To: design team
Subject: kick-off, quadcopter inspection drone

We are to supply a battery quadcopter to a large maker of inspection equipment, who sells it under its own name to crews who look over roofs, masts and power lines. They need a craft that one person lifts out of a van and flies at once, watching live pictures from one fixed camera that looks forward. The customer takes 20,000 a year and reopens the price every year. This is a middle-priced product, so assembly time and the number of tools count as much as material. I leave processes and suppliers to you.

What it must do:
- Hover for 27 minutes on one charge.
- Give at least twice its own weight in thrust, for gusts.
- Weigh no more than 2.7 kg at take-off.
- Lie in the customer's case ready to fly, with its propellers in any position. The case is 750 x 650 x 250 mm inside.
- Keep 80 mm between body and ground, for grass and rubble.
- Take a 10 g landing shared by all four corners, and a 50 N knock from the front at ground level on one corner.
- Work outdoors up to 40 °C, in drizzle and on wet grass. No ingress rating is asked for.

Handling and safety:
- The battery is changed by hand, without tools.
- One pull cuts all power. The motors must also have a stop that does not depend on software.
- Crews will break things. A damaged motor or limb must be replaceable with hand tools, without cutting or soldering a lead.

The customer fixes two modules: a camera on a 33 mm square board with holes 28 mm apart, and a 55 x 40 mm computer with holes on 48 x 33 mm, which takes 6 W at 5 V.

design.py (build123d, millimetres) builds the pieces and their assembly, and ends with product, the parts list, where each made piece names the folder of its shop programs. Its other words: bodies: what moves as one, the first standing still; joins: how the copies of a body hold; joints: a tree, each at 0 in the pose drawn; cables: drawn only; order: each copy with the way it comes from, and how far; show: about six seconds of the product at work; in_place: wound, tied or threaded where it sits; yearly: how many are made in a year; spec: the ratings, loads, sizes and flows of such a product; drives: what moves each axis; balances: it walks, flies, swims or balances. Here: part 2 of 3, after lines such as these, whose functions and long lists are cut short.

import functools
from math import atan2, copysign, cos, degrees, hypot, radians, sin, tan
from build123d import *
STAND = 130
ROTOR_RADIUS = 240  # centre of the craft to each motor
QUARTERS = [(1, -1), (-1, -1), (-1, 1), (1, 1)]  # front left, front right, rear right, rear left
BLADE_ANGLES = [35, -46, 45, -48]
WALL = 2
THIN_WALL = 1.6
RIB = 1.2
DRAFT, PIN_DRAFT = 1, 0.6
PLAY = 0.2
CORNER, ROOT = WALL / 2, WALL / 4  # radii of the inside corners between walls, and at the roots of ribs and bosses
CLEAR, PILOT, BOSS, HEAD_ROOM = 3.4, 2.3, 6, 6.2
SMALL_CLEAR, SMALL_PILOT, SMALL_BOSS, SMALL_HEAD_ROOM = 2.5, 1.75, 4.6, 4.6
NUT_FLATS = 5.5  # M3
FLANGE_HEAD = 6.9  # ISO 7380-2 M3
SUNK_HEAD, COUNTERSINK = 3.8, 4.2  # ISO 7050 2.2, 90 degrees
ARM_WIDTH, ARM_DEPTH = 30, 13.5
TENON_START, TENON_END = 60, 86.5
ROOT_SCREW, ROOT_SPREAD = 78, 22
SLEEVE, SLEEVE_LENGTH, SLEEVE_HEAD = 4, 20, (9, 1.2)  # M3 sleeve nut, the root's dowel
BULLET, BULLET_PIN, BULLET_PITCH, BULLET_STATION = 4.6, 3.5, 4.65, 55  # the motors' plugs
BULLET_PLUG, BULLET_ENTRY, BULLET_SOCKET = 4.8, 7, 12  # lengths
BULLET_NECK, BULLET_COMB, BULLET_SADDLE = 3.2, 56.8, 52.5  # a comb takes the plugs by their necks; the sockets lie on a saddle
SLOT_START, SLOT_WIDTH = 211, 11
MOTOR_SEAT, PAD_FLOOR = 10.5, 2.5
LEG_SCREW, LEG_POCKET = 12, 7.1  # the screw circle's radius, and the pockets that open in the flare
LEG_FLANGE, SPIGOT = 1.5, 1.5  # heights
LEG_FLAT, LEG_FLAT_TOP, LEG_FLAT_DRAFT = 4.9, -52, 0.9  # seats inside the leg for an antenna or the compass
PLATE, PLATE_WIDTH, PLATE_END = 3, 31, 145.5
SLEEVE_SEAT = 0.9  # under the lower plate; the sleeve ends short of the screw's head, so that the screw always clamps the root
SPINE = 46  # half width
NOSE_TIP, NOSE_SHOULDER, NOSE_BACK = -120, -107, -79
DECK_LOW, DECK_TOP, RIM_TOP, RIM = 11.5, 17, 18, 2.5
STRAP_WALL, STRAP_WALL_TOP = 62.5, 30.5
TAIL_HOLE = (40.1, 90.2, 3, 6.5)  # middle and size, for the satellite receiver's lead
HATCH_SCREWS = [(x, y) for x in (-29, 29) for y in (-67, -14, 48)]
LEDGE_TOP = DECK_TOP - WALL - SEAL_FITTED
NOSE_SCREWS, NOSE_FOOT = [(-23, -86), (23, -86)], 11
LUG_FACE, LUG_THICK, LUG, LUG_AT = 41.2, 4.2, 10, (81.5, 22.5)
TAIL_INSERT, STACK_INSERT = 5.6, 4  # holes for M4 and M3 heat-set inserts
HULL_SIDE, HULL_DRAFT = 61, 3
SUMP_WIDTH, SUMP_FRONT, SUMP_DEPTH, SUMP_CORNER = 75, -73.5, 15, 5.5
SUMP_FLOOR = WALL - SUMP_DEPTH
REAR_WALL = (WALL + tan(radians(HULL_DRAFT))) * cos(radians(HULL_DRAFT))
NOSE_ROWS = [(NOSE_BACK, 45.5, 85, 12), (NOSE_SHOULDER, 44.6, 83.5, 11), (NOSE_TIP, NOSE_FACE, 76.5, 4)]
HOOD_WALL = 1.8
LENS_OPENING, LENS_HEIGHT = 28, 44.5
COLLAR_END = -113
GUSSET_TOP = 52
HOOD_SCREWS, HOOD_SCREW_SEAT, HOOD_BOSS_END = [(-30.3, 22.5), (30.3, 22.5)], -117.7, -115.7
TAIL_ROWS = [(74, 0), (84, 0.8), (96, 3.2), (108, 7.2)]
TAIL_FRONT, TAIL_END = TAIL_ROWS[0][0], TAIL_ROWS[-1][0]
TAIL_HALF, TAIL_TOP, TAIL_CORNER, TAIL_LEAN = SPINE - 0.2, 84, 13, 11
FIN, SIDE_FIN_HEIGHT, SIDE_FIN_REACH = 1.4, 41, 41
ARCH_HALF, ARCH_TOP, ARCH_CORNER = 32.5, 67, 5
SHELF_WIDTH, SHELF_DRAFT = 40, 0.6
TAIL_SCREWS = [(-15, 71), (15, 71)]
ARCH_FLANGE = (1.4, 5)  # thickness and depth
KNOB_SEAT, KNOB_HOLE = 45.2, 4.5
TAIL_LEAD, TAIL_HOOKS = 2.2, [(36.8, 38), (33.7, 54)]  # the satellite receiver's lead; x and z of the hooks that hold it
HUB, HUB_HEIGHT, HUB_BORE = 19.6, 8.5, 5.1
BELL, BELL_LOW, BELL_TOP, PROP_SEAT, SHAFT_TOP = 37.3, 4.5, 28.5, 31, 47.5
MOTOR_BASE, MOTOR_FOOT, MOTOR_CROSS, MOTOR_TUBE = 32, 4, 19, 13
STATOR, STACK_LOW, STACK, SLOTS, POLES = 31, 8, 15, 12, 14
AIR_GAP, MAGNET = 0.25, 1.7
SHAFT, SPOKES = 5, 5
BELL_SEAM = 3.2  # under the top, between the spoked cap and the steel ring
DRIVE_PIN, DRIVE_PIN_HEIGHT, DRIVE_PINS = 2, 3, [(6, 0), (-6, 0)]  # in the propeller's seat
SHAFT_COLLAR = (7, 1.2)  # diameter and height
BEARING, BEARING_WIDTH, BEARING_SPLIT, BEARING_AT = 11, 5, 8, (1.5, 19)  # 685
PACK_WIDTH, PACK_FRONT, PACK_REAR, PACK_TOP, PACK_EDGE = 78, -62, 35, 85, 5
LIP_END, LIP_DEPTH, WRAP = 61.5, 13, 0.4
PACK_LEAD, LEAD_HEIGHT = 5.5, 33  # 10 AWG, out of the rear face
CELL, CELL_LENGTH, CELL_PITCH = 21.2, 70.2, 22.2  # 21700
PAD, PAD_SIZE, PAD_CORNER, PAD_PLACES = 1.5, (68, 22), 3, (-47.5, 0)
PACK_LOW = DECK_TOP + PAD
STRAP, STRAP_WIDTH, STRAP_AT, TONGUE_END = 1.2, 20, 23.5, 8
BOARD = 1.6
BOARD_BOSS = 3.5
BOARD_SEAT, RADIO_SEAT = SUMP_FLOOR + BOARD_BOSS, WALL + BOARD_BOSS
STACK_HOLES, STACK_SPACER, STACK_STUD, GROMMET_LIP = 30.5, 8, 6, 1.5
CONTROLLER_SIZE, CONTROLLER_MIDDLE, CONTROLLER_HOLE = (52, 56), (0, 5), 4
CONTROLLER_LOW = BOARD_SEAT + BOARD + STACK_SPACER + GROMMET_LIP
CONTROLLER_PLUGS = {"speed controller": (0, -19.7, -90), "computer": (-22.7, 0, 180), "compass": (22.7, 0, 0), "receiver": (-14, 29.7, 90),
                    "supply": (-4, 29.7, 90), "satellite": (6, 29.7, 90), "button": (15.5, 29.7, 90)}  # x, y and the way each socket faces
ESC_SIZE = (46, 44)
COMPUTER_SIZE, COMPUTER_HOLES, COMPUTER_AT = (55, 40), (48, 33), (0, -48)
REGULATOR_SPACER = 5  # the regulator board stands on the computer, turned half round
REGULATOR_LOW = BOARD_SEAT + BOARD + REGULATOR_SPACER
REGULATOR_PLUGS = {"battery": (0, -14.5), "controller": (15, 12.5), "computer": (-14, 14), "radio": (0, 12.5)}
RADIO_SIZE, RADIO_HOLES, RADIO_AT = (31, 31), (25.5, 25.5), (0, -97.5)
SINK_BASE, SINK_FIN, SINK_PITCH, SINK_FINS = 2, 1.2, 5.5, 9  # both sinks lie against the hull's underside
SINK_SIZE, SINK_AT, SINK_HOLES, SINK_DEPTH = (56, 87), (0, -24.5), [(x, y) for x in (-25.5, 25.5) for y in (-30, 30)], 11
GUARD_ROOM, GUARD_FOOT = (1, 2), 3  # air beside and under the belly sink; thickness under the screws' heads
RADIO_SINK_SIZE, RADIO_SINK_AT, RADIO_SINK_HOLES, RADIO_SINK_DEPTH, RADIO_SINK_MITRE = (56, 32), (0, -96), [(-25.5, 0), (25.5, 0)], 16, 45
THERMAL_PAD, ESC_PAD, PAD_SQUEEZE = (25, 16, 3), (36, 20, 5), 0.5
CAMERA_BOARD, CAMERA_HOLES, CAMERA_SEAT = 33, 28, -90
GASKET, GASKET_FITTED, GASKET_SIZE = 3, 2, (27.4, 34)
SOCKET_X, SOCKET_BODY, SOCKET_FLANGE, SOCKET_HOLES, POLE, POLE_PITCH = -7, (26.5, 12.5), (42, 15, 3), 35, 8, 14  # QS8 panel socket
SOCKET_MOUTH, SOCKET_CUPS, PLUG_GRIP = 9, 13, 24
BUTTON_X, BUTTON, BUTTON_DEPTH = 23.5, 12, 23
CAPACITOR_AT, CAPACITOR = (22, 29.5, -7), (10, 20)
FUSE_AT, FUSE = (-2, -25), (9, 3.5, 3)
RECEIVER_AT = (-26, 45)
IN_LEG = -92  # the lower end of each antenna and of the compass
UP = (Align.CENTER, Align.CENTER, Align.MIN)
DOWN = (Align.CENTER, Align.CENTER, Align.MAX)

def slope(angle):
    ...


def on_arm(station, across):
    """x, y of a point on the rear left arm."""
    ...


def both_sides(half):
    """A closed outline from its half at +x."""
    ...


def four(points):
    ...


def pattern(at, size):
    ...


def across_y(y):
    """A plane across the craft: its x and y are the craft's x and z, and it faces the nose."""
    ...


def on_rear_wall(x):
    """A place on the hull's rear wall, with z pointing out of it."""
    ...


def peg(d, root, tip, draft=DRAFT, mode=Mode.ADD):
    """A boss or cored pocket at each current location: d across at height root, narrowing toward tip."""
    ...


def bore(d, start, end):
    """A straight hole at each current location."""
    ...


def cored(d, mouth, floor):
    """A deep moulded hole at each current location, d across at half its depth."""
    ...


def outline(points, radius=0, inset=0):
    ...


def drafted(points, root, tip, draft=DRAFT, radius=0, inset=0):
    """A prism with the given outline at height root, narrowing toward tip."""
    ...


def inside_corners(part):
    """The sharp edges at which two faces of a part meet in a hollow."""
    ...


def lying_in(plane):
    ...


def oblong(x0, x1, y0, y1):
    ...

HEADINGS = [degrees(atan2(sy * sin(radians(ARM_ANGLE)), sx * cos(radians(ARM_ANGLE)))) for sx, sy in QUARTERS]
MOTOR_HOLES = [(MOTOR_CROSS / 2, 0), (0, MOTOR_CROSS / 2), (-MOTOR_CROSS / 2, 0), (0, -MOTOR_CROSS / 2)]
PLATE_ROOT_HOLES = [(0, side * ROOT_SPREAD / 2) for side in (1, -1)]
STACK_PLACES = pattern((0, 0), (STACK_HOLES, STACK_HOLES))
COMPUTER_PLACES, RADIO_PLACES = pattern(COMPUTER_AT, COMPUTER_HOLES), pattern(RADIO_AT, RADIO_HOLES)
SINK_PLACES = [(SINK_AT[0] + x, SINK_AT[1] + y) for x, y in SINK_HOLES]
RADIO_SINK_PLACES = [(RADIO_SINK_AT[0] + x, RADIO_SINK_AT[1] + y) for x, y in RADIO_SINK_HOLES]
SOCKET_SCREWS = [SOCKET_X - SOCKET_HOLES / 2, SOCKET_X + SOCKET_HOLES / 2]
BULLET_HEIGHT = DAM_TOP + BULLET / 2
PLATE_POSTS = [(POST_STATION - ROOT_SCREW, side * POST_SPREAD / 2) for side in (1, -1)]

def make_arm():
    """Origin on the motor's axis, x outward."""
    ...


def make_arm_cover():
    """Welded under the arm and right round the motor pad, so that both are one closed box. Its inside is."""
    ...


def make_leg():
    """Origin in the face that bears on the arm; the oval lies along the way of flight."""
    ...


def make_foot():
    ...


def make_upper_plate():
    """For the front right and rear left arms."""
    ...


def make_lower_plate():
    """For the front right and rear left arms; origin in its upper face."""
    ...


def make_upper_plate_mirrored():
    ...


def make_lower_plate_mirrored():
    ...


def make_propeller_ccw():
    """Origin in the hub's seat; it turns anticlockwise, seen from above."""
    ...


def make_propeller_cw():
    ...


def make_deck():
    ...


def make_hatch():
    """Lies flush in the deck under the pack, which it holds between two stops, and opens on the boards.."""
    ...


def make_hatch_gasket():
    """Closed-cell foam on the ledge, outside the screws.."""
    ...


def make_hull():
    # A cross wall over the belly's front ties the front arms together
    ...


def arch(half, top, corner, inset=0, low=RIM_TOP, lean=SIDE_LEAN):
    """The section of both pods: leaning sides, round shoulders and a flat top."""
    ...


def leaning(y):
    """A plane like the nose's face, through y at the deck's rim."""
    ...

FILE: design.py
@functools.cache
def nose_body(wall=0):
    """The hood's outside, or with a wall the room inside it, which is open behind and below."""
    (y0, *back), (y1, *shoulder), (y2, *face) = NOSE_ROWS
    low = RIM_TOP - 3
    with BuildPart() as body:
        loft([across_y(y0 + bool(wall)) * arch(*back, wall, low), leaning(y1 + 0.4 * wall) * arch(*shoulder, wall, low),
              leaning(y2 + wall) * arch(*face, 0.45 * wall, low)], ruled=True)
    return body.part


def make_nose_hood():
    with BuildPart() as inside:
        # Collar for the lens gasket and pads for the screws, blended into the back of the face
        extrude(leaning(NOSE_TIP + HOOD_WALL) * outline(oblong(-SPINE, SPINE, 0, NOSE_ROWS[0][2])), COLLAR_END - NOSE_TIP)
        with Locations(across_y(0)):
            with Locations((0, LENS_HEIGHT)):
                peg(LENS_OPENING + 4.4, -NOSE_TIP, -COLLAR_END)
            with Locations(*HOOD_SCREWS):
                peg(SMALL_HEAD_ROOM + 3, -NOSE_TIP, -HOOD_BOSS_END)
        fillet(inside_corners(inside.part), CORNER)
        add(nose_body(HOOD_WALL / 2), mode=Mode.INTERSECT)
    with BuildPart() as hood:
        add(nose_body())
        add(nose_body(HOOD_WALL), mode=Mode.SUBTRACT)
        fillet(inside_corners(hood.part), CORNER)
        add(inside.part)
        split(bisect_by=Plane.XY.offset(RIM_TOP))
        with Locations(across_y(0)):
            with Locations((0, LENS_HEIGHT)):
                peg(LENS_OPENING + 0.15, -NOSE_TIP, -COLLAR_END - 1, mode=Mode.SUBTRACT)
            with Locations(*HOOD_SCREWS):
                bore(SMALL_HEAD_ROOM - 0.2, -HOOD_SCREW_SEAT, -NOSE_TIP + 1)
                bore(SMALL_CLEAR, -HOOD_BOSS_END - 1, -NOSE_TIP)
    return hood.part


def make_nose_bulkhead():
    """Closes the hood and carries the camera.."""
    front = -NOSE_BACK + WALL
    with BuildPart() as bulkhead:
        extrude(across_y(NOSE_BACK) * arch(*NOSE_ROWS[0][1:], HOOD_WALL + PLAY + 0.1, DECK_TOP - WALL), WALL)
        # Feet for the screws from below, gussets on the pillars that carry the hood
        for (x, y), (pillar, z) in zip(NOSE_SCREWS, HOOD_SCREWS):
            side = x / abs(x)
            ends = ((-front, 0.15), (y - BOSS / 2, 0))
            loft([across_y(at) * outline(oblong(x - side * (BOSS / 2 + more), pillar + side * more, DECK_TOP - WALL, DECK_TOP + NOSE_FOOT + more)) for at, more in ends], ruled=True)
            ends = ((-front, 0.95, GUSSET_TOP), (HOOD_BOSS_END + 3, 0.6, z + 2))
            loft([across_y(at) * outline(oblong(pillar - half, pillar + half, z + 1, top)) for at, half, top in ends], ruled=True)
        with Locations(across_y(0)):
            with Locations(*pattern((0, LENS_HEIGHT), (CAMERA_HOLES, CAMERA_HOLES))):
                peg(SMALL_BOSS + 0.3, front, -CAMERA_SEAT)
            with Locations(*HOOD_SCREWS):
                peg(SMALL_BOSS + 2, front, -HOOD_BOSS_END, draft=1.2)
        fillet(inside_corners(bulkhead.part), CORNER)
        split(bisect_by=Plane.XY.offset(DECK_TOP))
        with Locations((SPINE, 0, DECK_TOP), (-SPINE, 0, DECK_TOP)):
            Box(2 * RIM + 2, 400, RIM_TOP - DECK_TOP + PLAY, align=UP, mode=Mode.SUBTRACT)
        with Locations(*NOSE_SCREWS):
            cored(PILOT, DECK_TOP, DECK_TOP + NOSE_FOOT - 1.3)
        with Locations(across_y(0)):
            with Locations(*pattern((0, LENS_HEIGHT), (CAMERA_HOLES, CAMERA_HOLES))):
                cored(SMALL_PILOT, -CAMERA_SEAT, front + 1)
            with Locations(*HOOD_SCREWS):
                peg(4.2, -NOSE_BACK, -HOOD_BOSS_END - 9.5, draft=1.2, mode=Mode.SUBTRACT)
                cored(SMALL_PILOT, -HOOD_BOSS_END, -HOOD_BOSS_END - 8.3)
        # Vents behind the camera
        with BuildSketch(across_y(NOSE_BACK)):
            with Locations((0, LENS_HEIGHT)), GridLocations(5, 1, 4, 1):
                SlotOverall(20, 2.2, rotation=90)
        extrude(amount=WALL, mode=Mode.SUBTRACT)
    return bulkhead.part


@functools.cache
def tail_body(wall=0):
    """The cowl's outside, or with a wall the room inside it, which is open in front, behind and below."""
    rows = [(TAIL_FRONT - 1, -0.05), *TAIL_ROWS[1:-1], (TAIL_END + 1, TAIL_ROWS[-1][1] + 0.4)] if wall else TAIL_ROWS
    with BuildPart() as body:
        loft([across_y(y) * arch(TAIL_HALF, TAIL_TOP, TAIL_CORNER + inset / 2, inset + wall, RIM_TOP - bool(wall), TAIL_LEAN) for y, inset in rows])
    return body.part


def make_tail_cowl():
    (y, z), rear = LUG_AT, TAIL_END - THIN_WALL
    with BuildPart() as inside:
        # Rear wall of the receiver's bay, pads that bear on the lugs
        with Locations((0, TAIL_END, ARCH_TOP - 1)):
            Box(2 * TAIL_HALF, THIN_WALL, 20, align=(Align.CENTER, Align.MAX, Align.MIN))
        for side in (1, -1):
            front = TAIL_FRONT + WALL + PLAY
            ends = [(at, LUG_FACE + (y + 2 - at) * slope(PIN_DRAFT), top) for at, top in ((front, z + 4), (TAIL_END - 4, z + 4.6))]
            loft([across_y(at) * outline(oblong(side * face, side * (LUG_FACE + 8), RIM_TOP, top)) for at, face, top in ends], ruled=True)
        # Two hooks hold the satellite receiver's lead against the wall
        mouth, throat = TAIL_HOLE[1] - 3, TAIL_HOLE[1] + 3
        for x, height in TAIL_HOOKS:
            finger = x - TAIL_LEAD / 2
            for start, end, reach in ((mouth, throat + 1, finger), (throat, TAIL_END, SPINE)):
                shapes = [(at, (at - mouth) * slope(DRAFT)) for at in (start, end)]
                loft([across_y(at) * outline(oblong(finger - RIB - more, reach + more, height - 0.6 - more, height + 0.6 + more)) for at, more in shapes], ruled=True)
        add(tail_body(THIN_WALL / 2), mode=Mode.INTERSECT)
    with BuildPart() as cowl:
        add(tail_body())
        # Fins on the roof and on both sides
        edge = [(-FIN / 2 - 0.25, FIN / 2 + 0.25), (-FIN / 2, FIN / 2)]
        loft([across_y(at) * outline(oblong(*wide, TAIL_TOP - 9, TAIL_TOP - low)) for at, wide, low in zip((TAIL_FRONT + 4, TAIL_END), edge, (0.6, 1))], ruled=True)
        loft([across_y(at) * outline(oblong(-reach, reach, SIDE_FIN_HEIGHT + a, SIDE_FIN_HEIGHT + b))
              for at, (a, b), reach in zip((TAIL_FRONT + 2, TAIL_END), edge, (SIDE_FIN_REACH, SIDE_FIN_REACH - 0.4))], ruled=True)
        fillet(inside_corners(cowl.part), ROOT)
        # Seats for the screw heads
        ends = [(at, KNOB_SEAT + (y - 1 - at) * slope(PIN_DRAFT), top) for at, top in ((TAIL_FRONT, z + 4.2), (y + 4.5, z + 4))]
        loft([across_y(at) * outline(oblong(-reach, reach, RIM_TOP, top)) for at, reach, top in ends], ruled=True)
        add(tail_body(THIN_WALL), mode=Mode.SUBTRACT)
        add(inside.part)
        fillet(inside_corners(cowl.part).filter_by(lying_in(across_y(rear))), THIN_WALL / 2)
        hook_roots = [edge for edge in inside_corners(cowl.part) if (edge @ 0.5).Z > z + LUG and edge.length > throat - mouth]
        fillet(hook_roots, ROOT)
        with Locations(Plane.YZ), Locations(LUG_AT):
            bore(KNOB_HOLE, -SPINE - 1, SPINE + 1)
        with Locations(across_y(0)), Locations(*TAIL_SCREWS):
            bore(SMALL_CLEAR, -TAIL_END - 1, -rear + 1)
    return cowl.part


def round_topped(radius, drop):
    """A half round above the origin, on straight flanks that reach down by drop."""
    with BuildSketch() as section:
        with BuildLine():
            Polyline((-radius, 0), (-radius, -drop), (radius, -drop), (radius, 0))
            ThreePointArc((radius, 0), (0, radius), (-radius, 0))
        make_face()
    return section.sketch


def make_tail_bulkhead():
    """The arch's front face. Its flange."""
    (thick, deep), back, rear = ARCH_FLANGE, TAIL_FRONT + WALL, TAIL_END - THIN_WALL
    opening = oblong(-ARCH_HALF, ARCH_HALF, 0, ARCH_TOP)
    with BuildPart() as flange:
        add(drafted(oblong(-ARCH_HALF - thick, ARCH_HALF + thick, 0, ARCH_TOP + WALL), -back, -back - deep, SHELF_DRAFT, ARCH_CORNER + WALL))
        add(drafted(opening, -back, -back - deep, -SHELF_DRAFT, ARCH_CORNER), mode=Mode.SUBTRACT)
        split(bisect_by=Plane.ZX.offset(RIM_TOP))
        add(drafted(oblong(-SHELF_WIDTH / 2, SHELF_WIDTH / 2, ARCH_TOP, ARCH_TOP + WALL), -back, -rear, SHELF_DRAFT))
        fillet(inside_corners(flange.part), CORNER)
    with BuildPart() as bulkhead:
        with BuildSketch(across_y(TAIL_FRONT)):
            add(arch(TAIL_HALF, TAIL_TOP - 0.3, TAIL_CORNER, THIN_WALL + PLAY + 0.1, lean=TAIL_LEAN))
            with Locations((0, ARCH_TOP - 40)):
                RectangleRounded(2 * ARCH_HALF, 80, ARCH_CORNER, mode=Mode.SUBTRACT)
        extrude(amount=-WALL)
        add(across_y(0) * flange.part)
        # The bosses stand on the shelf with their full width
        for x, z in TAIL_SCREWS:
            ends = ((back, SMALL_BOSS / 2 + 0.7), (rear, SMALL_BOSS / 2))
            loft([across_y(at) * Pos(x, z) * round_topped(radius, z - ARCH_TOP - WALL / 2) for at, radius in ends], ruled=True)
        fillet(inside_corners(bulkhead.part), CORNER)
        with Locations(across_y(0)), Locations(*TAIL_SCREWS):
            peg(3.4, -TAIL_FRONT, -rear + 9, mode=Mode.SUBTRACT)
            cored(SMALL_PILOT, -rear, -rear + 10)
    return bulkhead.part


# ---------------------------------------------------------------- pads, heat sinks and boards, all

def make_battery_pad():
    with BuildPart() as pad:
        with BuildSketch():
            RectangleRounded(*PAD_SIZE, PAD_CORNER)
        extrude(amount=PAD)
    return pad.part


def make_lens_gasket():
    with BuildPart() as gasket:
        with BuildSketch():
            Circle(GASKET_SIZE[1] / 2)
            Circle(GASKET_SIZE[0] / 2, mode=Mode.SUBTRACT)
        extrude(amount=GASKET)
    return gasket.part


def sink_section(width, high):
    """Across x and z: a flat base under z = 0 with its fins hanging down."""
    half, thick, root, tip = width / 2, SINK_FIN, -SINK_BASE, -SINK_BASE - high
    points = [(half, root), (half, 0), (-half, 0), (-half, root)]
    for k in range(SINK_FINS):
        x = (k - (SINK_FINS - 1) / 2) * SINK_PITCH
        points += [(x - thick / 2 - 0.2, root), (x - thick / 2, tip), (x + thick / 2, tip), (x + thick / 2 + 0.2, root)]
    return points


def finned_sink(size, holes, high, mitre=0):
    """Origin in the face that lies against the hull; the front end may be sawn aslant."""
    with BuildPart() as sink:
        extrude(Plane.XZ * outline(sink_section(size[0], high)), size[1] / 2, both=True)
        if mitre:
            split(bisect_by=Plane((0, -size[1] / 2, 0), z_dir=(0, 1, slope(mitre))))
        with Locations(*holes):
            bore(SMALL_CLEAR, -SINK_BASE, 0)
    return sink.part


def make_heat_sink():
    """Under the belly, for the computer and the speed controller."""
    return finned_sink(SINK_SIZE, SINK_HOLES, SINK_DEPTH)


def make_sink_guard():
    """Keeps hands off the belly's hot fins, with a bar under each; origin as the heat sink's."""
    (wide, long), (beside, under) = SINK_SIZE, GUARD_ROOM
    floor, seat = -SINK_BASE - SINK_DEPTH - under, -SINK_BASE - GUARD_FOOT
    low = floor - THIN_WALL
    plan = pattern((0, 0), (wide + 2 * beside, long + 2 * beside))
    with BuildPart() as guard:
        add(drafted(plan, -PLAY, low, radius=2 + THIN_WALL, inset=-THIN_WALL))
        add(drafted(plan, 0, floor, radius=2), mode=Mode.SUBTRACT)
        # Columns that bear on the sink's base
        for x, y in SINK_HOLES:
            side = copysign(1, x)
            add(drafted(oblong(x - 2.4 * side, x + 4 * side, y - 4.2, y + 4.2), floor - 1, -SINK_BASE))
        fillet(inside_corners(guard.part), ROOT)
        # Slots between the fins, which run up both ends
        for k in range(SINK_FINS - 1):
            x, half = (k + 1 - SINK_FINS / 2) * SINK_PITCH, SINK_PITCH / 2 - 1
            for y0, y1 in ((-long, -16), (-14, 14), (16, long)):
                add(drafted(oblong(x - half, x + half, y0, y1), low, -SINK_BASE - 1), mode=Mode.SUBTRACT)
        # Pockets for the screws' heads, open toward the fins
        for x, y in SINK_HOLES:
            side = copysign(1, x)
            add(drafted(oblong(x - 3.2 * side, x + 2.7 * side, y - 2.6, y + 2.6), low, seat), mode=Mode.SUBTRACT)
        with Locations(*SINK_HOLES):
            bore(SMALL_CLEAR, seat, -SINK_BASE)
    return guard.part


def make_radio_heat_sink():
    """Under the chin, where the air meets it first."""
    return finned_sink(RADIO_SINK_SIZE, RADIO_SINK_HOLES, RADIO_SINK_DEPTH, RADIO_SINK_MITRE)


def bare_board(size, holes, hole, middle=(0, 0)):
    with BuildPart() as board:
        with BuildSketch():
            with Locations(middle):
                RectangleRounded(*size, 2)
            with Locations(*pattern((0, 0), holes)):
                Circle(hole / 2, mode=Mode.SUBTRACT)
        extrude(amount=BOARD)
    return board.part


def make_flight_controller():
    return bare_board(CONTROLLER_SIZE, (STACK_HOLES, STACK_HOLES), CONTROLLER_HOLE, CONTROLLER_MIDDLE)


def make_regulator_board():
    return bare_board(COMPUTER_SIZE, COMPUTER_HOLES, SMALL_CLEAR)


# ---------------------------------------------------------------- the bought motor

def ring(outside, inside, low, top):
    with BuildPart() as part:
        with Locations((0, 0, low)):
            Cylinder(outside / 2, top - low, align=UP)
        bore(inside, low, top)
    return part.part


def make_motor_base():
    with BuildPart() as base:
        with BuildSketch():
            Circle(MOTOR_BASE / 2)
            with PolarLocations(11.5, 4, 45):
                SlotOverall(8, 4.5, rotation=90, mode=Mode.SUBTRACT)
        extrude(amount=MOTOR_FOOT)
        Cylinder(MOTOR_TUBE / 2, BEARING_AT[1] + BEARING_WIDTH, align=UP)
        bore(BEARING - 1.6, 0, BELL_TOP)
        bore(BEARING, 0, BEARING_AT[0] + BEARING_WIDTH)
        bore(BEARING, BEARING_AT[1], BELL_TOP)
        with Locations(*MOTOR_HOLES):
            bore(3, 0, MOTOR_FOOT)
        # The sleeve round the three leads
        with BuildSketch(Plane.YZ.offset(-MOTOR_BASE / 2 + 1)):
            with Locations((0, 2.1)):
                SlotOverall(SLOT_WIDTH - 1.4, 3.6)
        extrude(amount=-5)
    return base.part


def make_motor_stator():
    with BuildPart() as stator:
        with BuildSketch(Plane.XY.offset(STACK_LOW)):
            Circle(STATOR / 2)
            Circle(STATOR / 2 - 1, mode=Mode.SUBTRACT)
            with PolarLocations(STATOR / 2, SLOTS, 180 / SLOTS):
                Rectangle(4, 1.6, mode=Mode.SUBTRACT)
            with PolarLocations(11.4, SLOTS):
                Rectangle(7, 2.2)
            Circle(8.6)
            Circle(MOTOR_TUBE / 2, mode=Mode.SUBTRACT)
        extrude(amount=STACK)
    return stator.part


def make_motor_winding():
    """Twelve coils, linked by a ring of wire under them."""
    with BuildPart() as coil:
        loft([Plane.YZ.offset(r) * Pos(0, STACK_LOW + STACK / 2) * outline(oblong(-w, w, -STACK / 2 - w + 0.4, STACK / 2 + w - 0.4), w - 0.3)
              for r, w in ((8.9, 2.2), (13.9, 3.4))], ruled=True)
        with Locations((11.4, 0, STACK_LOW)):
            Box(8, 2.2, STACK, align=UP, mode=Mode.SUBTRACT)
    with BuildPart() as winding:
        add(ring(24, 21, STACK_LOW - 3, STACK_LOW - 1.5))
        with PolarLocations(0, SLOTS):
            add(coil.part)
    return winding.part

def make_motor_bell():
    inside, collar = STATOR / 2 + AIR_GAP + MAGNET, BEARING_AT[1] + BEARING_WIDTH + SHAFT_COLLAR[1]
    seam = BELL_TOP - BELL_SEAM
    with BuildPart() as bell:
        with BuildSketch(Plane.XZ):
            Polygon((inside, BELL_LOW), (BELL / 2 - 0.4, BELL_LOW), (BELL / 2, BELL_LOW + 0.4),
                    (BELL / 2, seam - 0.2), (BELL / 2 - 0.2, seam), (BELL / 2, seam + 0.2), (BELL / 2, BELL_TOP - 1.6), (BELL / 2 - 1.4, BELL_TOP),
                    (7.7, BELL_TOP), (7.5, PROP_SEAT), (SHAFT / 2, PROP_SEAT), (SHAFT / 2, collar), (4, collar),
                    (5.5, BELL_TOP - 1.8), (inside - 1, BELL_TOP - 1.8), (inside, BELL_TOP - 3), align=None)
        revolve(axis=Axis.Z)
        with BuildSketch(Plane.XY.offset(BELL_TOP - 3)) as windows:
            Circle(16)
            Circle(8.2, mode=Mode.SUBTRACT)
            with PolarLocations(12, SPOKES):
                Rectangle(12, 3.2, mode=Mode.SUBTRACT)
            fillet(windows.vertices(), 1.5)
        extrude(amount=4, mode=Mode.SUBTRACT)
        with Locations(*[(x, y, PROP_SEAT) for x, y in DRIVE_PINS]):
            Cylinder(DRIVE_PIN / 2, DRIVE_PIN_HEIGHT, align=UP)
        chamfer(bell.edges().group_by(Axis.Z)[-1], 0.3)
    return bell.part


def make_motor_magnets():
    """Fourteen magnets on their bed of glue."""
    with BuildPart() as magnets:
        add(ring(STATOR + 2 * (AIR_GAP + MAGNET), STATOR + 2 * AIR_GAP, STACK_LOW, STACK_LOW + STACK))
        with PolarLocations(STATOR / 2 + AIR_GAP, POLES):
            Box(2 * MAGNET - 0.6, 1.2, 2 * BELL_TOP, mode=Mode.SUBTRACT)
    return magnets.part


def make_motor_shaft():
    with BuildPart() as shaft:
        Cylinder(SHAFT / 2, SHAFT_TOP, align=UP)
        chamfer(shaft.edges().filter_by(GeomType.CIRCLE), 0.4)
        with Locations((0, 0, BEARING_AT[1] + BEARING_WIDTH)):
            Cylinder(SHAFT_COLLAR[0] / 2, SHAFT_COLLAR[1], align=UP)
        add(ring(SHAFT + 1, SHAFT - 1, BEARING_AT[0] - 0.7, BEARING_AT[0]), mode=Mode.SUBTRACT)
    return shaft.part


def make_motor_clip():
    with BuildPart() as clip:
        add(ring(7.6, SHAFT - 1, BEARING_AT[0] - 0.7, BEARING_AT[0]))
        with Locations((3, 0, 0)):
            Box(4, 2.4, 6, mode=Mode.SUBTRACT)
    return clip.part


def make_bearing_outer_ring():
    return ring(BEARING, BEARING_SPLIT + 0.1, 0, BEARING_WIDTH)


def make_bearing_inner_ring():
    return ring(BEARING_SPLIT, SHAFT, 0, BEARING_WIDTH)


# ---------------------------------------------------------------- battery and straps

@functools.cache
def pack_body(inset=0):
    half = PACK_WIDTH / 2 - inset
    side = [(PACK_FRONT, PACK_LOW), (PACK_REAR, PACK_LOW), (PACK_REAR, PACK_TOP - LIP_DEPTH), (LIP_END, PACK_TOP - LIP_DEPTH), (LIP_END, PACK_TOP), (PACK_FRONT, PACK_TOP)]
    with BuildPart() as body:
        extrude(Plane.YZ * outline(side, PACK_EDGE + 1 - inset, inset), half, both=True)
        fillet([e for face in body.faces().filter_by(Axis.X) for e in face.edges()], PACK_EDGE - inset)
    return body.part


def make_battery_wrap():
    with BuildPart() as wrap:
        add(pack_body())
        add(pack_body(WRAP), mode=Mode.SUBTRACT)
        with Locations(across_y(PACK_REAR)), Locations((SOCKET_X, LEAD_HEIGHT)), GridLocations(POLE_PITCH, 1, 2, 1):
            bore(PACK_LEAD + 0.5, -1, 1)  # for the leads
    return wrap.part


def make_battery_cells():
    """Twelve cells in two holders, with the nickel strips that join them six in series and two in parallel.."""
    middle = Plane.YZ * Pos((PACK_FRONT + PACK_REAR) / 2, (PACK_LOW + PACK_TOP) / 2)
    with BuildPart() as cells:
        with Locations(middle):
            with GridLocations(CELL_PITCH, CELL_PITCH, 4, 3):
                Cylinder(CELL / 2, CELL_LENGTH)
            with Locations((0, 0, 28), (0, 0, -28)):
                with BuildPart(mode=Mode.PRIVATE) as holder:
                    extrude(outline(pattern((0, 0), (PACK_REAR - PACK_FRONT - 2 * WRAP, PACK_TOP - PACK_LOW - 2 * WRAP)), 8), 2, both=True)
                add(holder.part)
            with Locations((0, 0, CELL_LENGTH / 2), (0, 0, -CELL_LENGTH / 2)), GridLocations(2 * CELL_PITCH, CELL_PITCH, 2, 3):
                Box(CELL_PITCH + 10, 10, 0.5)
    return cells.part


def make_battery_board():
    """Balance and protection board with the thermistor, in the pack's lip.."""
    with BuildPart() as board:
        with Locations((-8, (PACK_REAR + LIP_END) / 2, PACK_TOP - WRAP)):
            Box(48, 12, BOARD, align=DOWN)
            with GridLocations(7, 1, 6, 1):
                Box(4, 6, BOARD + 1.5, align=DOWN)
    return board.part


def make_strap():
    """Hook-and-loop webbing round the pack and both walls of the deck; its tongue lies on top."""
    out, shoulder = STRAP_WALL + 1.2, PACK_WIDTH / 2 - PACK_EDGE * 0.35
    with BuildSketch() as inside:
        Polygon(*both_sides([(out, DECK_TOP + STRAP), (out, STRAP_WALL_TOP + 0.2), (shoulder, PACK_TOP)]), align=None)
        fillet(inside.vertices().group_by(Axis.Y)[-1], PACK_EDGE)
    with BuildPart() as tongue:
        with BuildSketch(Plane.XZ):
            offset(inside.sketch, 2 * STRAP)
        extrude(amount=STRAP_WIDTH / 2, both=True)
        with BuildSketch(Plane.XY.offset(STRAP_WALL_TOP + 2)):
            with Locations((TONGUE_END - 50, 0)):
                SlotOverall(100, STRAP_WIDTH)
        extrude(amount=PACK_TOP, mode=Mode.INTERSECT)
    with BuildPart() as strap:
        with BuildSketch(Plane.XZ):
            offset(inside.sketch, STRAP)
        extrude(amount=STRAP_WIDTH / 2, both=True)
        add(tongue.part)
        extrude(Plane.XZ * inside.sketch, STRAP_WIDTH, both=True, mode=Mode.SUBTRACT)
    return strap.part


# ---------------------------------------------------------------- bought electronics

def chips(level, *blocks):
    """Parts on a board's face: (x, y, length, width, height); a negative height hangs under it."""
    add([Solid.make_box(length, width, abs(height), Plane((x - length / 2, y - width / 2, level + min(height, 0)))) for x, y, length, width, height in blocks])


ESC_PHASE_X, ESC_PHASE_Y = ESC_SIZE[0] / 2 - 1.8, (3, 7, 11)
ESC_POWER_PADS = [(x, ESC_SIZE[1] / 2 - 2.5) for x in (-5.5, 5.5)]  # plus, minus
ESC_TAP_PADS = [(x, 1.7 - ESC_SIZE[1] / 2) for x in (10, -10)]  # plus, minus, for the regulator board
COMPUTER_PLUGS = {"supply": (24.5, 5), "radio": (24.5, -6), "controller": (-24.5, 0)}
ANTENNA_PLUGS = [(9, 0), (-9, 0)]  # on the video radio
CAN_HEIGHT = BOARD_BOSS + WALL + PAD_SQUEEZE - THERMAL_PAD[2]


def make_speed_controller():
    with BuildPart() as esc:
        add(bare_board(ESC_SIZE, (STACK_HOLES, STACK_HOLES), 3.2))
        transistors = [(x, y, 5, 3.2) for x, y in four([(x, y) for x in (9.5, 15.5) for y in (2, 5.8, 9.6)])]
        chips(0, *[(*t, -1) for t in transistors], *[(x, y, 4, 4, -1) for x, y in four([(3.2, 5)])])
        chips(BOARD, *[(x, y, 4, 4, 1) for x, y in four([(10, 6)])], *[(0, y, 6, 2.2, 1.8) for y in range(-12, 13, 3)], (0, -19.5, 10, 4.4, 3),
              *[(x, y, 3.4, 3, 0.4) for x, y in four([(ESC_PHASE_X, y) for y in ESC_PHASE_Y])], *[(x, y, 7, 4.8, 0.4) for x, y in ESC_POWER_PADS],
              *[(x, y, 2.4, 2.4, 0.4) for x, y in ESC_TAP_PADS])
    return esc.part


def make_capacitor():
    with BuildPart() as can:
        Cylinder(CAPACITOR[0] / 2, CAPACITOR[1])
        fillet(can.edges().filter_by(GeomType.CIRCLE), 0.6)
    return can.part


def make_computer():
    with BuildPart() as computer:
        add(bare_board(COMPUTER_SIZE, COMPUTER_HOLES, 2.7))
        chips(0, (0, 0, *THERMAL_PAD[:2], -CAN_HEIGHT))
        chips(BOARD, (0, -17, 17, 5, 2), *[(x, y, 4.5, 8, 3) for x, y in COMPUTER_PLUGS.values()], (-4, 0, 12, 13, 1), (11, -2, 10, 12, 1.6))
    return computer.part


def make_thermal_pad():
    return block(THERMAL_PAD)


def make_speed_controller_pad():
    return block(ESC_PAD)


def make_video_radio():
    """Its amplifier lies in the can underneath."""
    with BuildPart() as radio:
        add(bare_board(RADIO_SIZE, RADIO_HOLES, SMALL_CLEAR))
        chips(0, (0, 0, *THERMAL_PAD[:2], -CAN_HEIGHT))
        chips(BOARD, (0, -3, 10, 10, 1), (0, 13, 11, 4.5, 3), *[(x, y, 3, 3, 1.6) for x, y in ANTENNA_PLUGS])
    return radio.part


def make_camera():
    """Origin behind its board; z is the way it looks."""
    shoulder, front = CAMERA_SEAT - COLLAR_END - GASKET_FITTED, CAMERA_SEAT - NOSE_TIP - 3
    with BuildPart() as camera:
        add(bare_board((CAMERA_BOARD, CAMERA_BOARD), (CAMERA_HOLES, CAMERA_HOLES), SMALL_CLEAR))
        chips(0, (0, -12, 17, 5, -2))
        chips(BOARD, (0, 0, 18, 18, 6))
        with BuildSketch(Plane.XZ):
            Polygon((0, 7), (7, 7), (7, 12), (11, 14), (11, shoulder - 1.5), (16.5, shoulder - 1.5), (16.5, shoulder), (13.6, shoulder), (13.6, front), (11.6, front),
                    (10.4, front - 1.2), (10.4, front - 3), (0, front - 3), align=None)
        revolve(axis=Axis.Z)
    return camera.part


def make_lens():
    """The camera's front glass."""
    low = CAMERA_SEAT - NOSE_TIP - 6
    with BuildPart() as lens:
        with BuildSketch(Plane.XZ):
            with BuildLine():
                Polyline((0, low + 3.4), (0, low), (10.4, low), (10.4, low + 1))
                TangentArc((0, low + 3.4), (10.4, low + 1), tangent=(1, 0))
            make_face()
        revolve(axis=Axis.Z)
    return lens.part


def block(*layers):
    """A module of stacked slabs: (length, width, height)."""
    with BuildPart() as module:
        level = 0
        for length, width, height in layers:
            chips(level, (0, 0, length, width, height))
            level += height
    return module.part


def make_satellite_receiver():
    """Origin under its patch antenna."""
    with BuildPart() as receiver:
        chips(0, (0, 2.5, 20, 26, 2.5))
        chips(2.5, (0, 0, 18, 18, 4), (-4, 12.5, 4.3, 6, 2.9))
    return receiver.part


def make_control_receiver():
    return block((11, 18, 1.2), (9, 11, 1.8))


def make_compass():
    return block((14, 8, 1), (4, 4, 1))


def make_video_antenna():
    return block((30, 8, 0.8))


def make_control_antenna():
    return block((36, 6, 0.8))


def make_lead_fuse():
    return block(FUSE)


def make_battery_socket():
    """QS8 panel socket, whose flange lies inside the wall; origin in the wall's outer face."""
    with BuildPart() as socket:
        with BuildSketch(Plane.XY.offset(-REAR_WALL)):
            RectangleRounded(*SOCKET_FLANGE[:2], 3)
        extrude(amount=-SOCKET_FLANGE[2])
        with BuildSketch(Plane.XY.offset(SOCKET_MOUTH)):
            RectangleRounded(*SOCKET_BODY, 1)
        extrude(amount=-SOCKET_MOUTH - 7)
        Box(SOCKET_BODY[0] - 2, SOCKET_BODY[1] - 2, SOCKET_MOUTH, align=UP, mode=Mode.SUBTRACT)
        with GridLocations(POLE_PITCH, 1, 2, 1), Locations((0, 0, -SOCKET_CUPS)):
            Cylinder(POLE / 2, SOCKET_CUPS + SOCKET_MOUTH - 1, align=UP)
        with GridLocations(SOCKET_HOLES, 1, 2, 1):
            bore(3, -SOCKET_CUPS, 0)
    return socket.part


def make_battery_plug():
    """QS8 plug on the pack's leads; origin as its socket's."""
    with BuildPart() as plug:
        Box(SOCKET_BODY[0] - 2, SOCKET_BODY[1] - 2, SOCKET_MOUTH, align=UP)
        chamfer(plug.edges().group_by(Axis.Z)[0], 0.5)
        with BuildSketch(Plane.XY.offset(SOCKET_MOUTH)):
            RectangleRounded(*SOCKET_BODY, 1)
        extrude(amount=PLUG_GRIP)
        with GridLocations(POLE_PITCH, 1, 2, 1):
            bore(POLE, 0, SOCKET_MOUTH)
    return plug.part


def make_motor_plug():
    """A bullet on one of the motor's leads; origin in its shoulder, with the lead toward +z."""
    with BuildPart() as plug:
        Cylinder(BULLET / 2, BULLET_PLUG, align=UP)
        Cylinder(BULLET_PIN / 2 + 0.02, BULLET_ENTRY, align=DOWN)  # its leaves spring in the socket
        chamfer(plug.edges().group_by(Axis.Z)[0], 0.6)
        neck = BULLET_COMB - BULLET_STATION
        add(ring(BULLET + 1, BULLET_NECK, neck - THIN_WALL / 2 - PLAY / 2, neck + THIN_WALL / 2 + PLAY / 2), mode=Mode.SUBTRACT)
    return plug.part


def make_motor_socket():
    """On one of the speed controller's leads; origin in its mouth."""
    with BuildPart() as socket:
        Cylinder(BULLET / 2, BULLET_SOCKET, align=DOWN)
        bore(BULLET_PIN, -BULLET_ENTRY - 0.5, 0)
    return socket.part


def make_arming_button():
    """Origin under its collar."""
    with BuildPart() as button:
        Cylinder(BUTTON / 2 + 1, 1.5, align=UP)
        chamfer(button.edges().group_by(Axis.Z)[-1], 0.6)
        add(ring(9, 7.5, 1.2, 1.5), mode=Mode.SUBTRACT)  # the lit ring
        Cylinder(BUTTON / 2, 12, align=DOWN)
        Cylinder(BUTTON / 2 - 1, BUTTON_DEPTH - 5, align=DOWN)
        chips(5 - BUTTON_DEPTH, *[(x, 0, 0.5, 2, -5) for x in (-2.5, 0, 2.5)])
    return button.part


def make_grommet():
    with BuildPart() as grommet:
        add(ring(6, 3, -GROMMET_LIP, BOARD + GROMMET_LIP))
        add(ring(8, CONTROLLER_HOLE, 0, BOARD), mode=Mode.SUBTRACT)
    return grommet.part


# ---------------------------------------------------------------- standard parts

def make_screw(d, length, head, height, kind):
    """A pan head with a cross, a button head or a cap head with a socket; origin under the head."""
    with BuildPart() as screw:
        point = 0.8 * d if kind == "pan" else 0.12 * d
        crown = {"pan": 0.33, "button": 0.24, "cap": 0.45}[kind] * head
        rim = {"pan": 0.55, "button": 0.25, "cap": 0.9}[kind] * height
        with BuildSketch(Plane.XZ):
            Polygon((0, -length), (0.1 * d if kind == "pan" else 0.38 * d, -length), (d / 2, point - length), (d / 2, 0), (head / 2, 0), (head / 2, rim),
                    ((head / 2 + crown) / 2 + 0.03 * head, (rim + height) / 2 + 0.08 * (height - rim)), (crown, height), (0, height), align=None)
        revolve(axis=Axis.Z)
        with BuildSketch(Plane.XY.offset(height)):
            if kind == "pan":
                Rectangle(0.9 * d, 0.22 * d)
                Rectangle(0.22 * d, 0.9 * d)
            else:
                RegularPolygon(d * (0.375 if kind == "cap" else 0.333), 6, major_radius=False)
        extrude(amount=-0.55 * height, mode=Mode.SUBTRACT)
    return screw.part


def make_tapping_screw(d, length):
    return make_screw(d, length, 1.9 * d, 0.83 * d, "pan")


def make_flanged_screw(length):
    """ISO 7380-2 M3."""
    with BuildPart() as screw:
        add(make_screw(3, length, 5.2, 1.65, "button"))
        Cylinder(FLANGE_HEAD / 2, 0.7, align=UP)
    return screw.part


def make_sunk_screw(d, length):
    """ISO 7050; origin in the top of its head."""
    with BuildPart() as screw:
        with BuildSketch(Plane.XZ):
            Polygon((0, -length), (0.1 * d, -length), (d / 2, 0.8 * d - length), (d / 2, (d - SUNK_HEAD) / 2), (SUNK_HEAD / 2, 0), (0, 0), align=None)
        revolve(axis=Axis.Z)
        with BuildSketch():
            Rectangle(0.9 * d, 0.22 * d)
            Rectangle(0.22 * d, 0.9 * d)
        extrude(amount=-0.8, mode=Mode.SUBTRACT)
    return screw.part


def make_sleeve_nut():
    """Origin in the face of its head that bears."""
    with BuildPart() as nut:
        Cylinder(SLEEVE / 2, SLEEVE_LENGTH, align=UP)
        chamfer(nut.edges().group_by(Axis.Z)[-1], 0.3)
        Cylinder(SLEEVE_HEAD[0] / 2, SLEEVE_HEAD[1], align=DOWN)
        bore(3, SLEEVE_LENGTH - 9, SLEEVE_LENGTH)
    return nut.part


def make_standoff():
    """M3, male below and female above; origin in the face that clamps."""
    with BuildPart() as standoff:
        with BuildSketch():
            RegularPolygon(NUT_FLATS / 2, 6, major_radius=False)
        extrude(amount=STACK_SPACER)
        Cylinder(1.5, STACK_STUD, align=DOWN)
        bore(3, STACK_SPACER - STACK_STUD, STACK_SPACER)
    return standoff.part


def make_nut(d, flats, hexagon, height):
    with BuildPart() as nut:
        with BuildSketch():
            RegularPolygon(flats / 2, 6, major_radius=False)
        extrude(amount=hexagon)
        if height > hexagon:
            peg(0.95 * flats, hexagon, height, draft=14)
        bore(d, 0, height)
    return nut.part


# ---------------------------------------------------------------- places

FRAME = Pos(0, 0, STAND)
FLIP = Rot(180, 0, 0)
ARMS = [FRAME * Rot(0, 0, heading) * Pos(ROTOR_RADIUS, 0) for heading in HEADINGS]
ROOTS = [FRAME * Rot(0, 0, heading) * Pos(ROOT_SCREW, 0) for heading in HEADINGS]
LEGS = [Pos(arm.position) for arm in ARMS]
MOTORS = [arm * Pos(0, 0, MOTOR_SEAT) for arm in ARMS]
ROTORS = [leg * Pos(0, 0, MOTOR_SEAT) * Rot(0, 0, angle) for leg, angle in zip(LEGS, BLADE_ANGLES)]
CAMERA = FRAME * across_y(CAMERA_SEAT).location * Pos(0, LENS_HEIGHT)
SOCKET, BUTTON_PLACE = FRAME * on_rear_wall(SOCKET_X), FRAME * on_rear_wall(BUTTON_X)
BULLETS = [arm * Pos(BULLET_STATION - ROTOR_RADIUS, step * BULLET_PITCH, BULLET_HEIGHT) * Rot(0, 90, 0) for arm in ARMS for step in (-1, 0, 1)]
ON_FLAT = LEG_FLAT - (LEG_FLAT_TOP - IN_LEG) * slope(LEG_FLAT_DRAFT)
FLATS = [leg * Pos(ON_FLAT, 0, IN_LEG) * Rot(0, LEG_FLAT_DRAFT - 90, 0) for leg in LEGS]  # x runs up the leg
ABOVE_SHELF = FRAME * Pos(0, TAIL_FRONT + WALL, ARCH_TOP + WALL) * Rot(-SHELF_DRAFT, 0, 0)
SIDEWAYS = [FRAME * Pos(0, *LUG_AT) * Rot(0, side * 90, 0) for side in (1, -1)]


def spots(places, points, z):
    return [place * Pos(x, y, z) for place in places for x, y in points]


def on_nose(y, points):
    return [FRAME * across_y(y).location * Pos(x, z) for x, z in points]


if __name__ == "__main__":
    arm, cover, leg, foot = make_arm(), make_arm_cover(), make_leg(), make_foot()
    upper, lower = make_upper_plate(), make_lower_plate()
    upper_mirrored, lower_mirrored = make_upper_plate_mirrored(), make_lower_plate_mirrored()
    ccw, cw = make_propeller_ccw(), make_propeller_cw()
    base, stator, winding, bell = make_motor_base(), make_motor_stator(), make_motor_winding(), make_motor_bell()
    magnets, shaft, clip = make_motor_magnets(), make_motor_shaft(), make_motor_clip()
    outer_ring, inner_ring = make_bearing_outer_ring(), make_bearing_inner_ring()
    pad, strap, grommet, antenna = make_battery_pad(), make_strap(), make_grommet(), make_video_antenna()
    washer, propeller_nut, sleeve_nut = ring(10, 5.3, 0, 1), make_nut(5, 8, 3.4, 5), make_sleeve_nut()
    standoff, spacer = make_standoff(), ring(5, 2.7, 0, REGULATOR_SPACER)
    motor_plug, motor_socket, thermal_pad = make_motor_plug(), make_motor_socket(), make_thermal_pad()
    stack_insert, tail_insert = ring(STACK_INSERT, 3, -4, 0), ring(TAIL_INSERT, 4, -4, 0)
    flanged_screw, hatch_screw = make_flanged_screw(6), make_sunk_screw(2.2, 6.5)
    stack_screw, tail_screw = make_screw(3, 8, 5.7, 1.65, "button"), make_screw(4, 8, 7, 4, "cap")
    small_screw, longer_screw, computer_screw = (make_tapping_screw(2.2, length) for length in (6.5, 9.5, 13))
    leg_screw, nose_screw, post_screw = (make_tapping_screw(2.9, length) for length in (9.5, 13, 25))
    assembly = Compound(children=[
        FRAME * make_hull(),  # Hull-1
        FRAME * make_deck(),  # Deck-1
        FRAME * make_hatch(),  # Hatch-1
        FRAME * Pos(0, 0, LEDGE_TOP) * make_hatch_gasket(),  # Hatch gasket-1
        *[place * arm for place in ARMS],  # Arm
        *[place * cover for place in ARMS],  # Arm cover
        *[place * leg for place in LEGS],  # Leg
        *[place * Pos(0, 0, -STAND) * foot for place in LEGS],  # Foot
        *[place * Pos(0, 0, ARM_DEPTH) * upper for place in ROOTS[1::2]],  # Upper plate
        *[place * Pos(0, 0, ARM_DEPTH) * upper_mirrored for place in ROOTS[::2]],  # Upper plate mirrored
        *[place * lower for place in ROOTS[1::2]],  # Lower plate
        *[place * lower_mirrored for place in ROOTS[::2]],  # Lower plate mirrored
        *[place * Pos(0, 0, PROP_SEAT) * ccw for place in ROTORS[::2]],  # Propeller CCW
        *[place * Pos(0, 0, PROP_SEAT) * cw for place in ROTORS[1::2]],  # Propeller CW
        *[place * Pos(0, 0, PROP_SEAT + HUB_HEIGHT) * washer for place in ROTORS],  # Propeller washer
        *[place * Pos(0, 0, PROP_SEAT + HUB_HEIGHT + 1) * propeller_nut for place in ROTORS],  # Propeller lock nut
        *[place * base for place in MOTORS],  # Motor base
        *[place * stator for place in MOTORS],  # Motor stator
        *[place * winding for place in MOTORS],  # Motor winding
        *[place * bell for place in ROTORS],  # Motor bell
        *[place * magnets for place in ROTORS],  # Motor magnets
        *[place * shaft for place in ROTORS],  # Motor shaft
        *[place * clip for place in ROTORS],  # Motor clip
        *[place * Pos(0, 0, z) * outer_ring for place in MOTORS for z in BEARING_AT],  # Motor bearing outer ring
        *[place * Pos(0, 0, z) * inner_ring for place in ROTORS for z in BEARING_AT],  # Motor bearing inner ring
        *[place * motor_plug for place in BULLETS],  # Motor plug
        *[place * motor_socket for place in BULLETS],  # Motor socket
        FRAME * make_nose_hood(),  # Nose hood-1
        FRAME * make_nose_bulkhead(),  # Nose bulkhead-1
        FRAME * make_tail_cowl(),  # Tail cowl-1
        FRAME * make_tail_bulkhead(),  # Tail bulkhead-1
        CAMERA * make_camera(),  # Camera-1
        CAMERA * make_lens(),  # Camera lens-1
        CAMERA * Pos(0, 0, CAMERA_SEAT - COLLAR_END - GASKET_FITTED) * make_lens_gasket(),  # Lens gasket-1
        *[place * Pos(15, 0) * antenna for place in FLATS[:2]],  # Video antenna
        FLATS[2] * Pos(18, 0) * make_control_antenna(),  # Control antenna-1
        FLATS[3] * Pos(7, 0) * make_compass(),  # Compass-1
        ABOVE_SHELF * Pos(0, 12) * make_satellite_receiver(),  # Satellite receiver-1
        FRAME * Pos(*RECEIVER_AT, SUMP_FLOOR) * make_control_receiver(),  # Control receiver-1
        FRAME * make_battery_wrap(),  # Battery-1
        FRAME * make_battery_cells(),  # Battery cells-1
        FRAME * make_battery_board(),  # Battery protection board-1
        *[FRAME * Pos(0, y, DECK_TOP) * pad for y in PAD_PLACES],  # Battery pad
        *[FRAME * Pos(0, y) * strap for y in (-STRAP_AT, STRAP_AT)],  # Strap
        SOCKET * make_battery_socket(),  # Battery socket-1
        SOCKET * make_battery_plug(),  # Battery plug-1
        BUTTON_PLACE * make_arming_button(),  # Arming button-1
        BUTTON_PLACE * Pos(0, 0, -REAR_WALL) * FLIP * make_nut(BUTTON, 14, 3, 3),  # Button nut with thread lock-1
        FRAME * Pos(0, 0, BOARD_SEAT) * make_speed_controller(),  # Speed controller-1
        FRAME * Pos(CAPACITOR_AT) * Rot(0, 90, 0) * make_capacitor(),  # Capacitor-1
        FRAME * Pos(*FUSE_AT, SUMP_FLOOR) * make_lead_fuse(),  # Lead fuse-1
        FRAME * Pos(0, 0, CONTROLLER_LOW) * make_flight_controller(),  # Flight controller-1
        FRAME * Pos(*COMPUTER_AT, REGULATOR_LOW) * Rot(0, 0, 180) * make_regulator_board(),  # Regulator board-1
        FRAME * Pos(*SINK_AT, -SUMP_DEPTH) * make_heat_sink(),  # Heat sink-1
        FRAME * Pos(*SINK_AT, -SUMP_DEPTH) * make_sink_guard(),  # Sink guard-1
        FRAME * Pos(*RADIO_SINK_AT) * make_radio_heat_sink(),  # Radio heat sink-1
        *[FRAME * Pos(*at, floor) * thermal_pad for at, floor in ((COMPUTER_AT, -SUMP_DEPTH), (RADIO_AT, 0))],  # Thermal pad
        FRAME * Pos(0, 0, -SUMP_DEPTH) * make_speed_controller_pad(),  # Speed controller thermal pad-1
        FRAME * Pos(*COMPUTER_AT, BOARD_SEAT) * make_computer(),  # Computer-1
        FRAME * Pos(*RADIO_AT, RADIO_SEAT) * make_video_radio(),  # Video radio-1
        *[place * stack_insert for place in spots([FRAME], STACK_PLACES, BOARD_SEAT)],  # Stack insert
        *[place * standoff for place in spots([FRAME], STACK_PLACES, BOARD_SEAT + BOARD)],  # Standoff with thread lock
        *[place * grommet for place in spots([FRAME], STACK_PLACES, CONTROLLER_LOW)],  # Grommet
        *[place * stack_screw for place in spots([FRAME], STACK_PLACES, CONTROLLER_LOW + BOARD + GROMMET_LIP)],  # Stack screw with thread lock
        *[place * spacer for place in spots([FRAME], COMPUTER_PLACES, BOARD_SEAT + BOARD)],  # Computer spacer
        *[place * computer_screw for place in spots([FRAME], COMPUTER_PLACES, REGULATOR_LOW + BOARD)],  # Computer screw
        *[place * small_screw for place in spots([FRAME], RADIO_PLACES, RADIO_SEAT + BOARD)],  # Radio screw
        *[place * FLIP * longer_screw for place in spots([FRAME], SINK_PLACES, -SUMP_DEPTH - SINK_BASE - GUARD_FOOT)],  # Guard screw
        *[place * FLIP * small_screw for place in spots([FRAME], RADIO_SINK_PLACES, -SINK_BASE)],  # Sink screw
        *[place * small_screw for place in spots([CAMERA], pattern((0, 0), (CAMERA_HOLES, CAMERA_HOLES)), BOARD)],  # Camera screw
        *[FRAME * on_rear_wall(x) * flanged_screw for x in SOCKET_SCREWS],  # Socket screw
        *[place * longer_screw for place in on_nose(HOOD_SCREW_SEAT, HOOD_SCREWS)],  # Hood screw
        *[place * FLIP * small_screw for place in on_nose(TAIL_END, TAIL_SCREWS)],  # Cowl screw
        *[place * hatch_screw for place in spots([FRAME], HATCH_SCREWS, DECK_TOP - (COUNTERSINK - SUNK_HEAD) / 2)],  # Hatch screw
        *[place * FLIP * flanged_screw for place in spots(ARMS, MOTOR_HOLES, MOTOR_SEAT - PAD_FLOOR)],  # Motor screw with thread lock
        *[place * FLIP * leg_screw for place in spots(LEGS, both_sides([(LEG_SCREW, 0)]), -LEG_FLANGE)],  # Leg screw
        *[place * FLIP * nose_screw for place in spots([FRAME], NOSE_SCREWS, DECK_TOP - 2 * WALL)],  # Nose screw
        *[place * flanged_screw for place in spots(ROOTS, PLATE_ROOT_HOLES, ARM_DEPTH + PLATE)],  # Root screw
        *[place * sleeve_nut for place in spots(ROOTS, PLATE_ROOT_HOLES, -PLATE - SLEEVE_SEAT)],  # Root sleeve nut
        *[place * FLIP * post_screw for place in spots(ROOTS, PLATE_POSTS, -PLATE)],  # Post screw
        *[place * Pos(0, 0, LUG_FACE) * tail_insert for place in SIDEWAYS],  # Tail insert
        *[place * Pos(0, 0, KNOB_SEAT) * tail_screw for place in SIDEWAYS],  # Tail screw with nylon patch
    ])


# ---------------------------------------------------------------- product

ROTOR_NAMES = ["front left rotor", "front right rotor", "rear right rotor", "rear left rotor"]
SPIN = [1, -1, 1, -1]
PROPELLERS = ["Propeller CCW-1", "Propeller CW-1", "Propeller CCW-2", "Propeller CW-2"]
UPPER_PLATES = ["Upper plate mirrored-1", "Upper plate-1", "Upper plate mirrored-2", "Upper plate-2"]
LOWER_PLATES = ["Lower plate mirrored-1", "Lower plate-1", "Lower plate mirrored-2", "Lower plate-2"]
IN_LEGS = ["Video antenna-1", "Video antenna-2", "Control antenna-1", "Compass-1"]
MOTOR = "brushless outrunner motor 3115, 640 KV, 25.2 V, 30 A, sensorless, shaft 5"
PACK = "lithium-ion battery pack 6S2P 21700, 21.6 V 9 Ah, 90 A, with protection board and thermistor"
GREY, BLACK, NYLON = "#b4b7b9 plastic", "#1e1e20 plastic", "PA6-GF30"
ABOVE, BELOW, AHEAD, BEHIND = [0, 0, 1], [0, 0, -1], [0, -1, 0], [0, 1, 0]
OUT_OF_WALL = Vector(0, cos(radians(HULL_DRAFT)), -sin(radians(HULL_DRAFT)))


def copies(name, count, group=0):
    return [f"{name}-{group * count + k}" for k in range(1, count + 1)]


def put(names, way=None, travel=30):
    step = {"put": [names] if isinstance(names, str) else names}
    return {**step, "from": way, "travel": travel} if way else step


def made(folder, material, finish):
    return {"folder": folder, "material": material, "finish": finish}


def unit(name, material, finish, grams, **more):
    return {"bought": name, "material": material, "finish": finish, "grams": grams, **more}


def thread(male, d, pitch, start, end):
    return {"male": male, "d": d, "pitch": pitch, "from": start, "to": end}


def turning(k):
    return [*[f"Motor {part}-{k + 1}" for part in ("bell", "magnets", "shaft", "clip")], *copies("Motor bearing inner ring", 2, k)]


def inward(k, length):
    return [round(-length * f(radians(HEADINGS[k])), 3) for f in (cos, sin)] + [0]


def arm_steps(k):
    """The leads of motor and leg are drawn down the straight channel with their plugs on, before either is screwed on."""
    motor = [*[f"Motor {part}-{k + 1}" for part in ("base", "stator", "winding")], *copies("Motor bearing outer ring", 2, k), *turning(k)]
    leg = {"group": f"leg {k + 1}", "steps": [put(f"Leg-{k + 1}"), put(IN_LEGS[k], ABOVE, 100), put(f"Foot-{k + 1}", BELOW)]}
    return {"group": f"arm {k + 1}", "steps": [
        put(f"Arm-{k + 1}"), put(f"Arm cover-{k + 1}", BELOW), put(motor, ABOVE), put(copies("Motor screw with thread lock", 4, k), BELOW),
        leg, put(f"@leg {k + 1}", BELOW), put(copies("Leg screw", 2, k), BELOW, 140)]}


def cable(d, colour, *points):
    """A lead on the frame through (x, y, z) or (x, y, z, direction), heights from the arms' underside."""
    through = []
    for k, point in enumerate(points):
        before, after = points[max(k - 1, 0)], points[min(k + 1, len(points) - 1)]
        way = Vector(point[3]) if len(point) > 3 else Vector(after[:3]) - Vector(before[:3])
        through.append(["frame", [round(point[0], 2), round(point[1], 2), round(point[2] + STAND, 2)], [round(v, 3) for v in way.normalized()]])
    return {"d": d, "finish": f"{colour} rubber", "through": through}


def cores(d, colours, *points):
    """Wires side by side along one way, the first colour on pin 1."""
    way = cable(d, "black", *points)["through"]
    flats = [Vector(y, -x) for _, _, (x, y, _) in way]
    sides = [flat.normalized() if flat.length > 0.05 else Vector(1, 0) for flat in flats]
    for k in range(1, len(sides)):
        sides[k] *= 1 if sides[k].dot(sides[k - 1]) > -0.2 else -1
    return [{"d": d, "finish": f"{colour} rubber", "through": [[body, [round(v, 2) for v in Vector(at) + side * d * ((len(colours) - 1) / 2 - k)], heading]
                                                               for (body, at, heading), side in zip(way, sides)]} for k, colour in enumerate(colours)]


def along_arm(sx, sy, station, across, z, way=(1, 0, 0)):
    """A point in an arm, and its direction along, across and up."""
    (x, y), (dx, dy) = on_arm(station, across), on_arm(*way[:2])
    return sx * x, sy * y, z, (sx * dx, sy * dy, way[2])

def phase_leads(sx, sy, k):
    """From a plug along the arm and up the slot to the motor's sleeve; and from the socket to a pad of the speed controller."""
    step = k - 1
    stations = [(BULLET_STATION + BULLET_PLUG, BULLET_PITCH, BULLET_HEIGHT, 0), (TENON_END + 8, 2.6, BULLET_HEIGHT, 0), (SLOT_START - 15, 2.6, BULLET_HEIGHT, 0),
                (SLOT_START, 2.35, 9.6, 0.5), (ROTOR_RADIUS - 20, 2.35, MOTOR_SEAT + 2.1, 0.1)]
    socket = along_arm(sx, sy, BULLET_STATION - BULLET_SOCKET, step * BULLET_PITCH, BULLET_HEIGHT, (-1, 0, 0))
    return [cable(2.3, "black", *[along_arm(sx, sy, s, step * pitch, z, (1, 0, rise)) for s, pitch, z, rise in stations]),
            cable(2.3, "black", socket, (sx * (29.8 - 2.2 * step), sy * (16.5 + 3.8 * step), 1.6, (-sx * 0.2, -sy, -0.9)),
                  (sx * ESC_PHASE_X, sy * ESC_PHASE_Y[k], PAD_TOP + 1.15, (-sx, -sy * 0.45, -0.2)))]


def into_leg(k, length):
    """Over the motor's plugs into the tenon, beside its leads to the pad's notch, and down the leg to a strip of that length."""
    (sx, sy), (x, y, _) = QUARTERS[k], LEGS[k].position
    groove = BULLET_PITCH / 2
    run = [(TENON_START + 1, groove, 8.75), (TENON_START + 8, groove, 8.75), (TENON_END + 8, 5.4, 7), (PLATE_END, 5.4, 2.6), (SLOT_START - 15, 4, 2.6), (ROTOR_RADIUS - 20, 0, 3.2),
           (ROTOR_RADIUS - 14, 0, 3.2)]
    return [*[along_arm(sx, sy, *point) for point in run], (x, y, -12, BELOW), (x + ON_FLAT - 1, y, IN_LEG + length, BELOW)]


def past_tenon(k, side=1):
    """Along the tenon's end, from the side of the nose or tail, or from that of the wing."""
    return [along_arm(*QUARTERS[k], BULLET_STATION, side * across, 10.2, (0, -side, 0)) for across in (15, 7 if side > 0 else 2)]


def at_controller(name, way=1):
    x, y, facing = CONTROLLER_PLUGS[name]
    dx, dy = cos(radians(facing)), sin(radians(facing))
    return x + 2.7 * dx, y + 2.7 * dy, CONTROLLER_LOW + BOARD + 1.5, (way * dx, way * dy, 0)


def at_regulator(name, way, height):
    """The top of the mated plug."""
    x, y = REGULATOR_PLUGS[name]
    return COMPUTER_AT[0] - x, COMPUTER_AT[1] - y, REGULATOR_LOW + BOARD + height, (0, 0, way)
